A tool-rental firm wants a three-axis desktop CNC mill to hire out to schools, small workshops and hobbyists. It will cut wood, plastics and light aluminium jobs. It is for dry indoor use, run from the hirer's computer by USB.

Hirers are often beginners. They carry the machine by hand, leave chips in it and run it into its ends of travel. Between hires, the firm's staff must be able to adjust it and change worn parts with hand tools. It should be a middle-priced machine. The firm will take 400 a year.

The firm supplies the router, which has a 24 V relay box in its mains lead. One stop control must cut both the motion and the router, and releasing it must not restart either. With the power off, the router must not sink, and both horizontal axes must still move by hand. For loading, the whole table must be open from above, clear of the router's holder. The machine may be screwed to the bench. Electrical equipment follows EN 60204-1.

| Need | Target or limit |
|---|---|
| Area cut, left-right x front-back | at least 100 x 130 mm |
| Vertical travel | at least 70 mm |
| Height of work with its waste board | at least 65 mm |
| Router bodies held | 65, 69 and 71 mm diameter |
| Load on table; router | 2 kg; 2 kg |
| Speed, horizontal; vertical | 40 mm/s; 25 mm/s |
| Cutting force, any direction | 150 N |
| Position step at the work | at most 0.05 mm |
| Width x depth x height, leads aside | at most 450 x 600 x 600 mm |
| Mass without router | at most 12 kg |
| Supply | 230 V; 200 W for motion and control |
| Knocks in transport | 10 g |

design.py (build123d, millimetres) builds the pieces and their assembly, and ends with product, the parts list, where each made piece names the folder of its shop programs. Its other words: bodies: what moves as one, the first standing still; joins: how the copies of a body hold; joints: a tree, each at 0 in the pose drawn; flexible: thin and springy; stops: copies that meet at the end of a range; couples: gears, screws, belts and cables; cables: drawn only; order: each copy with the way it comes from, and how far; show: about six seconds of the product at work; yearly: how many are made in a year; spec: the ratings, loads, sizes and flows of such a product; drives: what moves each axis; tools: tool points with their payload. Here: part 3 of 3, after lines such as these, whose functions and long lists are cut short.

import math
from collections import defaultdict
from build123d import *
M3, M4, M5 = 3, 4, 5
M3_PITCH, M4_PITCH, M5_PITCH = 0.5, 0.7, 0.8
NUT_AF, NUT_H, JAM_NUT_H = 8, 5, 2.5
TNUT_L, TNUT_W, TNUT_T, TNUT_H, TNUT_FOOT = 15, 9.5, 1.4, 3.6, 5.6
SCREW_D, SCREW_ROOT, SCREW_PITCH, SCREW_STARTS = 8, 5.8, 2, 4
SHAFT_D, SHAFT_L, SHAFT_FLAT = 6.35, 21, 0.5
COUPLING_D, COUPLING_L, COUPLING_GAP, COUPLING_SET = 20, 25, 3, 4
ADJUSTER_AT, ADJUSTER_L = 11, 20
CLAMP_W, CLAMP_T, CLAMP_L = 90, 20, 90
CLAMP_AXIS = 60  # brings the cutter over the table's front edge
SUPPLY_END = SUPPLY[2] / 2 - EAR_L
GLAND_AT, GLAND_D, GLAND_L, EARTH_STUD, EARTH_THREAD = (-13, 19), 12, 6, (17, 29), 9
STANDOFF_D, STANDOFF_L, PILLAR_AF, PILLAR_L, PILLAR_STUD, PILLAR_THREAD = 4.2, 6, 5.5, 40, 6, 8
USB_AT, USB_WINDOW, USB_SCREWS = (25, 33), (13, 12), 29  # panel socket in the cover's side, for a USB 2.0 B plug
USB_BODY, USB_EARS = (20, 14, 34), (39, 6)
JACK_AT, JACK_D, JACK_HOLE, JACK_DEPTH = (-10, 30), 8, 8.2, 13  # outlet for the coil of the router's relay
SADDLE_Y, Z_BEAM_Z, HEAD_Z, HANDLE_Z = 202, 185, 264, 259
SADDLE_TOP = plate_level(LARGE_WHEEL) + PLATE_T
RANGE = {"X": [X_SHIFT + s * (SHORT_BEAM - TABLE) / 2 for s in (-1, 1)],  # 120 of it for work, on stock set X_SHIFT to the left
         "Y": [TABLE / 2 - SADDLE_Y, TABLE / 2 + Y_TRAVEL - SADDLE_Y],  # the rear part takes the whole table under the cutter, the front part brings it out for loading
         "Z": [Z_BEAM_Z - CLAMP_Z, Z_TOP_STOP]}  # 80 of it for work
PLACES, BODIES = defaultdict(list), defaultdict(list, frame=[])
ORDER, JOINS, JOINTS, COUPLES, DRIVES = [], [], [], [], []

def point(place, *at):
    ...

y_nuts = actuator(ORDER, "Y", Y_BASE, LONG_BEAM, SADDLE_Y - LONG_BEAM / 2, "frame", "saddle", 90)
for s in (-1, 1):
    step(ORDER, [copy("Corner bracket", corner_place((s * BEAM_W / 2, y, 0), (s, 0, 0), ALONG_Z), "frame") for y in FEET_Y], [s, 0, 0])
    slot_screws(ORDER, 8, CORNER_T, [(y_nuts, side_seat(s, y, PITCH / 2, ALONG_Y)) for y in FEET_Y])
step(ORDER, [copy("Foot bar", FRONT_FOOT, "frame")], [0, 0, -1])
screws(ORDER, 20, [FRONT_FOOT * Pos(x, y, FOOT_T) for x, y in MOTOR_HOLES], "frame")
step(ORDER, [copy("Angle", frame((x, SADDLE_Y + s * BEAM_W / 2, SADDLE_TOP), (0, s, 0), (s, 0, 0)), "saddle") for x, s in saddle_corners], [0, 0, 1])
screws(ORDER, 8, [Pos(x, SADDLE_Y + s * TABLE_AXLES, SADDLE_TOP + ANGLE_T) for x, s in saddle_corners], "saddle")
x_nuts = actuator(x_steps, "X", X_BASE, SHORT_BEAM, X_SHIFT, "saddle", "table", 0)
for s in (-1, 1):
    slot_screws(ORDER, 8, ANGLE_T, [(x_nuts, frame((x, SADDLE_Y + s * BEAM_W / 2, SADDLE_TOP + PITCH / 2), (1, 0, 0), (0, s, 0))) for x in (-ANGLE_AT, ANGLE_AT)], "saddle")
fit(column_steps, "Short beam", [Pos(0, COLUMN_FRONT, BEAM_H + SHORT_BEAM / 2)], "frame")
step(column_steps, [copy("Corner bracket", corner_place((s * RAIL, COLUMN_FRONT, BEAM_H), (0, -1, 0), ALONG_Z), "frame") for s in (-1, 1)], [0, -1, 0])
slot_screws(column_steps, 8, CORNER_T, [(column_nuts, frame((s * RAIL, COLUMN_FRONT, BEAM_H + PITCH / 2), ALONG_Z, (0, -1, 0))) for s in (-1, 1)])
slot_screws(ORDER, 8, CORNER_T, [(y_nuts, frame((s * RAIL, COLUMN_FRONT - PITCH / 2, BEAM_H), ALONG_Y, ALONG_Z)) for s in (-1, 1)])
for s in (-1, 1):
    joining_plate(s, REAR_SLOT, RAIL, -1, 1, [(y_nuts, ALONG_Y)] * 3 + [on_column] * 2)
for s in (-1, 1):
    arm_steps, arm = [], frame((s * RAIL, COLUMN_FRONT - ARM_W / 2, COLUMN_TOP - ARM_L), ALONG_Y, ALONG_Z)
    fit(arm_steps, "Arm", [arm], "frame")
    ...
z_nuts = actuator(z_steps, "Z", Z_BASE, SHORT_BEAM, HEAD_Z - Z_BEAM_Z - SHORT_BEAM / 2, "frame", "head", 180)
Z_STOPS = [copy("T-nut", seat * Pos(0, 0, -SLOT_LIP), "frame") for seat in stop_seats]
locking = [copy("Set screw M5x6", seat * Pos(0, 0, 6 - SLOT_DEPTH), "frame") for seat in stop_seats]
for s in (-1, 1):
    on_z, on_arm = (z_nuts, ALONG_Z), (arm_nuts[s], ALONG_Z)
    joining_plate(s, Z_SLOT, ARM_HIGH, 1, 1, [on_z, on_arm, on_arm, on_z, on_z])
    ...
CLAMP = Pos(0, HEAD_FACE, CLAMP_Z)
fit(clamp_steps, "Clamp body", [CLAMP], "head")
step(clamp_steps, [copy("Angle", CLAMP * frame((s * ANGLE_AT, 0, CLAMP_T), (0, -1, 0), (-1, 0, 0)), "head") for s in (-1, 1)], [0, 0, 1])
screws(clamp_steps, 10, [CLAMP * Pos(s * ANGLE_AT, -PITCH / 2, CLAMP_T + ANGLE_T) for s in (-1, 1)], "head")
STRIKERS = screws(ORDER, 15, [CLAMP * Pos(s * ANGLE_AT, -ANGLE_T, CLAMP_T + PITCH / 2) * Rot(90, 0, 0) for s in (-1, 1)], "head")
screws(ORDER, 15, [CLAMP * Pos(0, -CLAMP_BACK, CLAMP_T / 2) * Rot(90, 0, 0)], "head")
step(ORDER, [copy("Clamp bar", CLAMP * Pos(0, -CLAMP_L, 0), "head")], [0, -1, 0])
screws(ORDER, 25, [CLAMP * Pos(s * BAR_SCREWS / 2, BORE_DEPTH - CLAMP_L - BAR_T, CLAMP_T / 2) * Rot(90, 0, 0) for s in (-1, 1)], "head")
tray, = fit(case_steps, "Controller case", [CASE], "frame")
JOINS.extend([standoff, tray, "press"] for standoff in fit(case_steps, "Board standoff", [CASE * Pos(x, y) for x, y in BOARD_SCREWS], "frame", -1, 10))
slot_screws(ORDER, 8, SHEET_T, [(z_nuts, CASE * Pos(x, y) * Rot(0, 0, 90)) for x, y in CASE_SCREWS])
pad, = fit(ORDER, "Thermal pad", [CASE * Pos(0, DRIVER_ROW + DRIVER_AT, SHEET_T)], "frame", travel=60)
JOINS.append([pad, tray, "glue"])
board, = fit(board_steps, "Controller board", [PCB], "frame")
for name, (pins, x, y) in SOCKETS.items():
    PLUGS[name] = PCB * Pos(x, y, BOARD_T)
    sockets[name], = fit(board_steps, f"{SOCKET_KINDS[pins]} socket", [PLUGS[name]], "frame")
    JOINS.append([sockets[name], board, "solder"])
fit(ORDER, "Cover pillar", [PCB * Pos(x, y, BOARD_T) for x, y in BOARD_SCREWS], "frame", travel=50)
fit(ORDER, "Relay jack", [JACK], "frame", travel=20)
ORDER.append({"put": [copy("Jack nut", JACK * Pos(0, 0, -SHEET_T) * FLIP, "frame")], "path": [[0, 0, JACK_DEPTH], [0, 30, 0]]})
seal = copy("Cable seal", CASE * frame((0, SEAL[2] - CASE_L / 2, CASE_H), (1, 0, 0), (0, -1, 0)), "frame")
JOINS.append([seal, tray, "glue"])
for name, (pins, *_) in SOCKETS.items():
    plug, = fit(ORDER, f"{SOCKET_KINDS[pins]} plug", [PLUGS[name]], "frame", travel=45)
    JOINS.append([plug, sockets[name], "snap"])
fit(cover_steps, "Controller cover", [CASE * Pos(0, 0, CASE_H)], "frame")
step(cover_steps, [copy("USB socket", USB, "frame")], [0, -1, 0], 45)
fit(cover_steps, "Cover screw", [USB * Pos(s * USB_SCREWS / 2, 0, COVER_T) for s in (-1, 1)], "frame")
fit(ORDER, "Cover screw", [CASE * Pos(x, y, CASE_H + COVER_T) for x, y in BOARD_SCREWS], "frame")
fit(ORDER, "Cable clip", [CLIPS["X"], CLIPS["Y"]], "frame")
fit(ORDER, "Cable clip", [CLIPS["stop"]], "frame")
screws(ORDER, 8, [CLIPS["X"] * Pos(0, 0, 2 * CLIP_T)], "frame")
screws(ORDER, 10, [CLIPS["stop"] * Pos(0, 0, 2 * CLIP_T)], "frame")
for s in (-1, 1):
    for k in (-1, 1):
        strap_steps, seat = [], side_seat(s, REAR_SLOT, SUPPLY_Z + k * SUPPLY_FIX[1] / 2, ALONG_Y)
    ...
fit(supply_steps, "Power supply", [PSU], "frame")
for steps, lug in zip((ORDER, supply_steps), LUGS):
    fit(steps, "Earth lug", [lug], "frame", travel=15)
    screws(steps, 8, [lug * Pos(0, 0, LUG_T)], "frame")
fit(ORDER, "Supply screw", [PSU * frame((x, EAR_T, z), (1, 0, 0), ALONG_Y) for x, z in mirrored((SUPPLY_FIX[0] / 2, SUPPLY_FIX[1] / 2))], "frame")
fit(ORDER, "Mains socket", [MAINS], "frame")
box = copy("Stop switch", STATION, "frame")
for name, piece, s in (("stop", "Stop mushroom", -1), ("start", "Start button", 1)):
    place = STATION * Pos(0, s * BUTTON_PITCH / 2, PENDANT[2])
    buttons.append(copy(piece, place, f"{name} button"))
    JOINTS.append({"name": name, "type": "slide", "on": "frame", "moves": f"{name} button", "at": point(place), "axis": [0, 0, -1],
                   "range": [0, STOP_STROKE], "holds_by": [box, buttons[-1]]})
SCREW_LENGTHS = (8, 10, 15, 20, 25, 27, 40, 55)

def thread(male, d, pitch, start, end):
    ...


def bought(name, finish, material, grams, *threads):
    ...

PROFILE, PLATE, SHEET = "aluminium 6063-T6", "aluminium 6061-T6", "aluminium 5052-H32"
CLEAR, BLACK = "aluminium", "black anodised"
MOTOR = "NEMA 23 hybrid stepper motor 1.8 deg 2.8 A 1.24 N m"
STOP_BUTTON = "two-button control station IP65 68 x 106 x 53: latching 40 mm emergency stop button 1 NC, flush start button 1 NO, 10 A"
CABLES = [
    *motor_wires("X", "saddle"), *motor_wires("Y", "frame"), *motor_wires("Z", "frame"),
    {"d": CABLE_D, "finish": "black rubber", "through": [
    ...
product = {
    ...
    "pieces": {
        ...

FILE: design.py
        "Coupling": bought("helical beam coupling 20 x 25, bores 6.35 and 8", CLEAR, PLATE, 16,
                           *[thread(False, M4, M4_PITCH, (x * COUPLING_D / 2, y * COUPLING_D / 2, z), (x * bore / 2, y * bore / 2, z))
                             for z, bore in ((COUPLING_SET, SCREW_D), (COUPLING_L - COUPLING_SET, SHAFT_D)) for x, y in ((0, 1), (1, 0))]),
        "Motor front cap": bought(MOTOR, "black paint", "aluminium A380", 55),
        "Motor stator": bought(MOTOR, "black paint", "electrical steel M400-50A", 330),
        "Motor winding": bought(MOTOR, "copper", "copper", 75),
        "Motor rear cap": bought(MOTOR, "black paint", "aluminium A380", 55),
        "Motor bearing": bought(MOTOR, "steel", "bearing steel 100Cr6", 12),
        "Motor tie screw": bought(MOTOR, "zinc steel", "steel", 3),
        "Motor rotor": bought(MOTOR, "steel", "steel", 165),
        "Bearing 688 outer ring": {"bought": "BEARING 688"}, "Bearing 688 inner ring": {"bought": "BEARING 688"},
        "Bearing 625 outer ring": {"bought": "BEARING 625"}, "Bearing 625 inner ring": {"bought": "BEARING 625"},
        "Bearing MR105 outer ring": bought("ball bearing MR105ZZ 5 x 10 x 4", "steel", "bearing steel 100Cr6", 0.9),
        "Bearing MR105 inner ring": bought("ball bearing MR105ZZ 5 x 10 x 4", "steel", "bearing steel 100Cr6", 0.4),
        "Wheel shim": bought("precision shim washer 5 x 8 x 1", "steel", "steel", 0.25),
        "Thrust shaft washer": bought("thrust ball bearing F8-16M 8 x 16 x 5", "steel", "bearing steel 100Cr6", 1.8),
        "Thrust housing washer": bought("thrust ball bearing F8-16M 8 x 16 x 5", "steel", "bearing steel 100Cr6", 2.2),
        **{f"Screw M5x{length}": bought(f"low-head hexagon socket screw M5x{length}", "blackened steel", "bolt steel 23MnB4", round(0.6 + 0.125 * length, 1),
                                        thread(True, M5, M5_PITCH, (0, 0, 0), (0, 0, -length))) for length in SCREW_LENGTHS},
        "Supply screw": {"bought": "ISO7380 M4x6", "finish": "blackened steel"},
        "Cover screw": {"bought": "ISO7380 M3x6", "finish": "blackened steel"},
        "Clinch nut": {"bought": "CLINCH M4"},
        "Board standoff": {"bought": f"STANDOFF M3x{STANDOFF_L}"},
        "Cover pillar": bought(f"hexagon spacer M3 x {PILLAR_L}, male and female", "nickel", "brass C360", 8.5,
                               thread(True, M3, M3_PITCH, (0, 0, 0), (0, 0, -PILLAR_STUD)), thread(False, M3, M3_PITCH, (0, 0, PILLAR_L), (0, 0, PILLAR_L - PILLAR_THREAD))),
        **{f"Set screw {size}": {"bought": f"ISO4026 {size}", "finish": "blackened steel"} for size in ("M3x3", "M4x5", "M4x6", "M5x6")},
        "Nut adjuster": {"bought": f"ISO4026 M5x{ADJUSTER_L}"},
        "Jam nut": {"bought": "ISO4035 M5"},
        "Lock nut": bought("nylon-insert hexagon lock nut DIN 985 M5", "zinc steel", "steel", 1.2, thread(False, M5, M5_PITCH, (0, 0, 0), (0, 0, NUT_H))),
        "T-nut": bought("T-slot nut M5 with sprung ball, for 20 series profile", "zinc steel", "steel", 3, thread(False, M5, M5_PITCH, (0, 0, 0), (0, 0, -TNUT_H))),
        "Cable tie": {**bought("cable tie 2.5 x 100", "black plastic", "PA6", 0.2), "flexible": True},
        "Cable clip": bought("nylon P-clip for 5 mm cable", "black plastic", "PA6", 0.5),
        "Thermal pad": bought("self-adhesive thermal gap pad 3 W/m K, 4 thick", "#7d93a8 plastic", "silicone", 10),
        "Earth lug": bought("toothed crimp ring terminal M5 for 1.5 mm2", "zinc steel", "brass C260", 1),
        "Power supply": bought("sealed switching power supply IP67 199 x 63 x 35.5, 230 V to 24 V 8.3 A 200 W, earthed, with internal fuse and flying leads", CLEAR, "aluminium", 850,
                               thread(False, M5, M5_PITCH, (*EARTH_STUD, SUPPLY_END), (*EARTH_STUD, SUPPLY_END - EARTH_THREAD))),
        "Mains socket": bought("mains plug IEC 60320 C14 for a cord, earthed, 250 V 10 A", "black plastic", "PA6", 30),
        "Stop switch": bought(STOP_BUTTON, "yellow plastic", "PC", 190),
        "Stop mushroom": bought(STOP_BUTTON, "#c0281e plastic", "PA6", 12),
        "Start button": bought(STOP_BUTTON, "#2f8f3c plastic", "PA6", 2),
        "USB socket": bought("panel-mount USB 2.0 B socket, with a short lead to an angled mini-B plug", "black plastic", "PVC", 15,
                             *[thread(False, M3, M3_PITCH, (s * USB_SCREWS / 2, 0, 0), (s * USB_SCREWS / 2, 0, -USB_EARS[1])) for s in (-1, 1)]),
        "Relay jack": {"bought": "JACK 5.5x2.1"},
        "Jack nut": bought("panel nut M8x1", "zinc steel", "steel", 0.7, thread(False, JACK_D, 1, (0, 0, 0), (0, 0, 2.5))),
        "Motor socket": bought("JST B4P-VH header socket 10 A", "white plastic", "PA6", 1.2),
        "Motor plug": bought("JST VHR-4N plug 10 A", "white plastic", "PA6", 1.8),
        "Control socket": bought("JST B3P-VH header socket 10 A", "white plastic", "PA6", 0.9),
        "Control plug": bought("JST VHR-3N plug 10 A", "white plastic", "PA6", 1.3),
        "Power socket": bought("JST B2P-VH header socket 10 A", "white plastic", "PA6", 0.6),
        "Power plug": bought("JST VHR-2N plug 10 A", "white plastic", "PA6", 0.9),
    },
    "bodies": dict(BODIES),
    "joins": JOINS,
    "joints": JOINTS,
    "couples": COUPLES,
    "drives": DRIVES,
    "tools": [{"on": "Clamp body-1", "at": point(CLAMP, 0, -CLAMP_AXIS, CLAMP_T / 2), "payload_kg": 2},
              {"on": "Large plate-2", "at": [0, SADDLE_Y, 2 * SADDLE_TOP], "payload_kg": 2}],
    "stops": [{"joint": joint, "at": RANGE[joint][end], "between": pair} for joint, end, pair in (
        ("Y", 0, ["Large plate-1", "End plate-1"]), ("Y", 1, ["Large plate-1", "Corner bracket-5"]),
        ("X", 0, ["Large plate-2", "End plate-4"]), ("X", 1, ["Large plate-2", "End plate-3"]),
        ("Z", 0, ["Clamp body-1", "End plate-5"]), ("Z", 1, [STRIKERS[0], Z_STOPS[0]]))],
    # Rails: 230 V, 1.1 A by the C14 plug, which is the disconnect, and a 3 x 1 mm2 lead to the sealed, fused and earthed supply.
    #     Anodising insulates the straps, so a 1.5 mm2 wire with toothed lugs earths the column from the supply's own screw.
    #   24 V, 8.3 A from the supply by the 2 x 1 mm2 lead to J1, and through the 7 A fuse F1.
    #   24 V motor rail, 4.5 A at most: from F1 through one pole of the relay K1 (8 A) to the three drivers and the router output.
    #   24 V control, 17 mA: through the 100 mA fuse F2, J2 and the pendant's 3 x 0.5 mm2 lead to the stop button (NC), then the start button (NO), to K1's coil.
    #     K1's second pole bridges the start button. So the stop, a cut lead or a power cut drops drives and router, and only the start button brings them back.
    #   5 V, 0.5 A from the converter U4 ahead of K1, for the controller A1, which reads the motor rail and takes G-code by the USB socket in the cover.
    # X, Y and Z motor, 2.8 A peak a phase: drivers U1, U2 and U3 (DRV8461, 3 A), plugs J3, J4 and J5 (10 A), a sleeved 4 x 0.5 mm2 lead each.
    # The router and the relay box in its mains cord are the owner's. J6 and a 2 x 0.25 mm2 lead feed the jack for that relay's coil (24 V, 20 mA)
    #   from the motor rail, switched on the plus side by Q2; 100 ohm and the 50 mA fuse F3 make it proof against a short.
    # The drives are open loop, with no brakes, encoders or fans. J7 is a spare input for the owner's home and limit switches and touch plate,
    #   whose lead goes in through a cut in the seal.
    "cables": CABLES,
    "order": ORDER,
    "show": [{"move": {"Z": 80}, "seconds": 0.8}, {"move": {"Y": -135}, "seconds": 1}, {"move": {"X": -45, "Y": -45}, "seconds": 0.9},
             {"move": {"Z": 4}, "seconds": 0.8}, {"move": {"X": 45}, "seconds": 0.8}, {"move": {"Y": 45}, "seconds": 0.8},
             {"move": {"X": -45}, "seconds": 0.8}, {"move": {"Y": -45}, "seconds": 0.8}, {"move": {"X": 0, "Y": 0, "Z": 0}, "seconds": 0.6}],
    "spec": {"grams": 10900, "size": [406, 560, None], "volts": 230, "watts": 200},
}
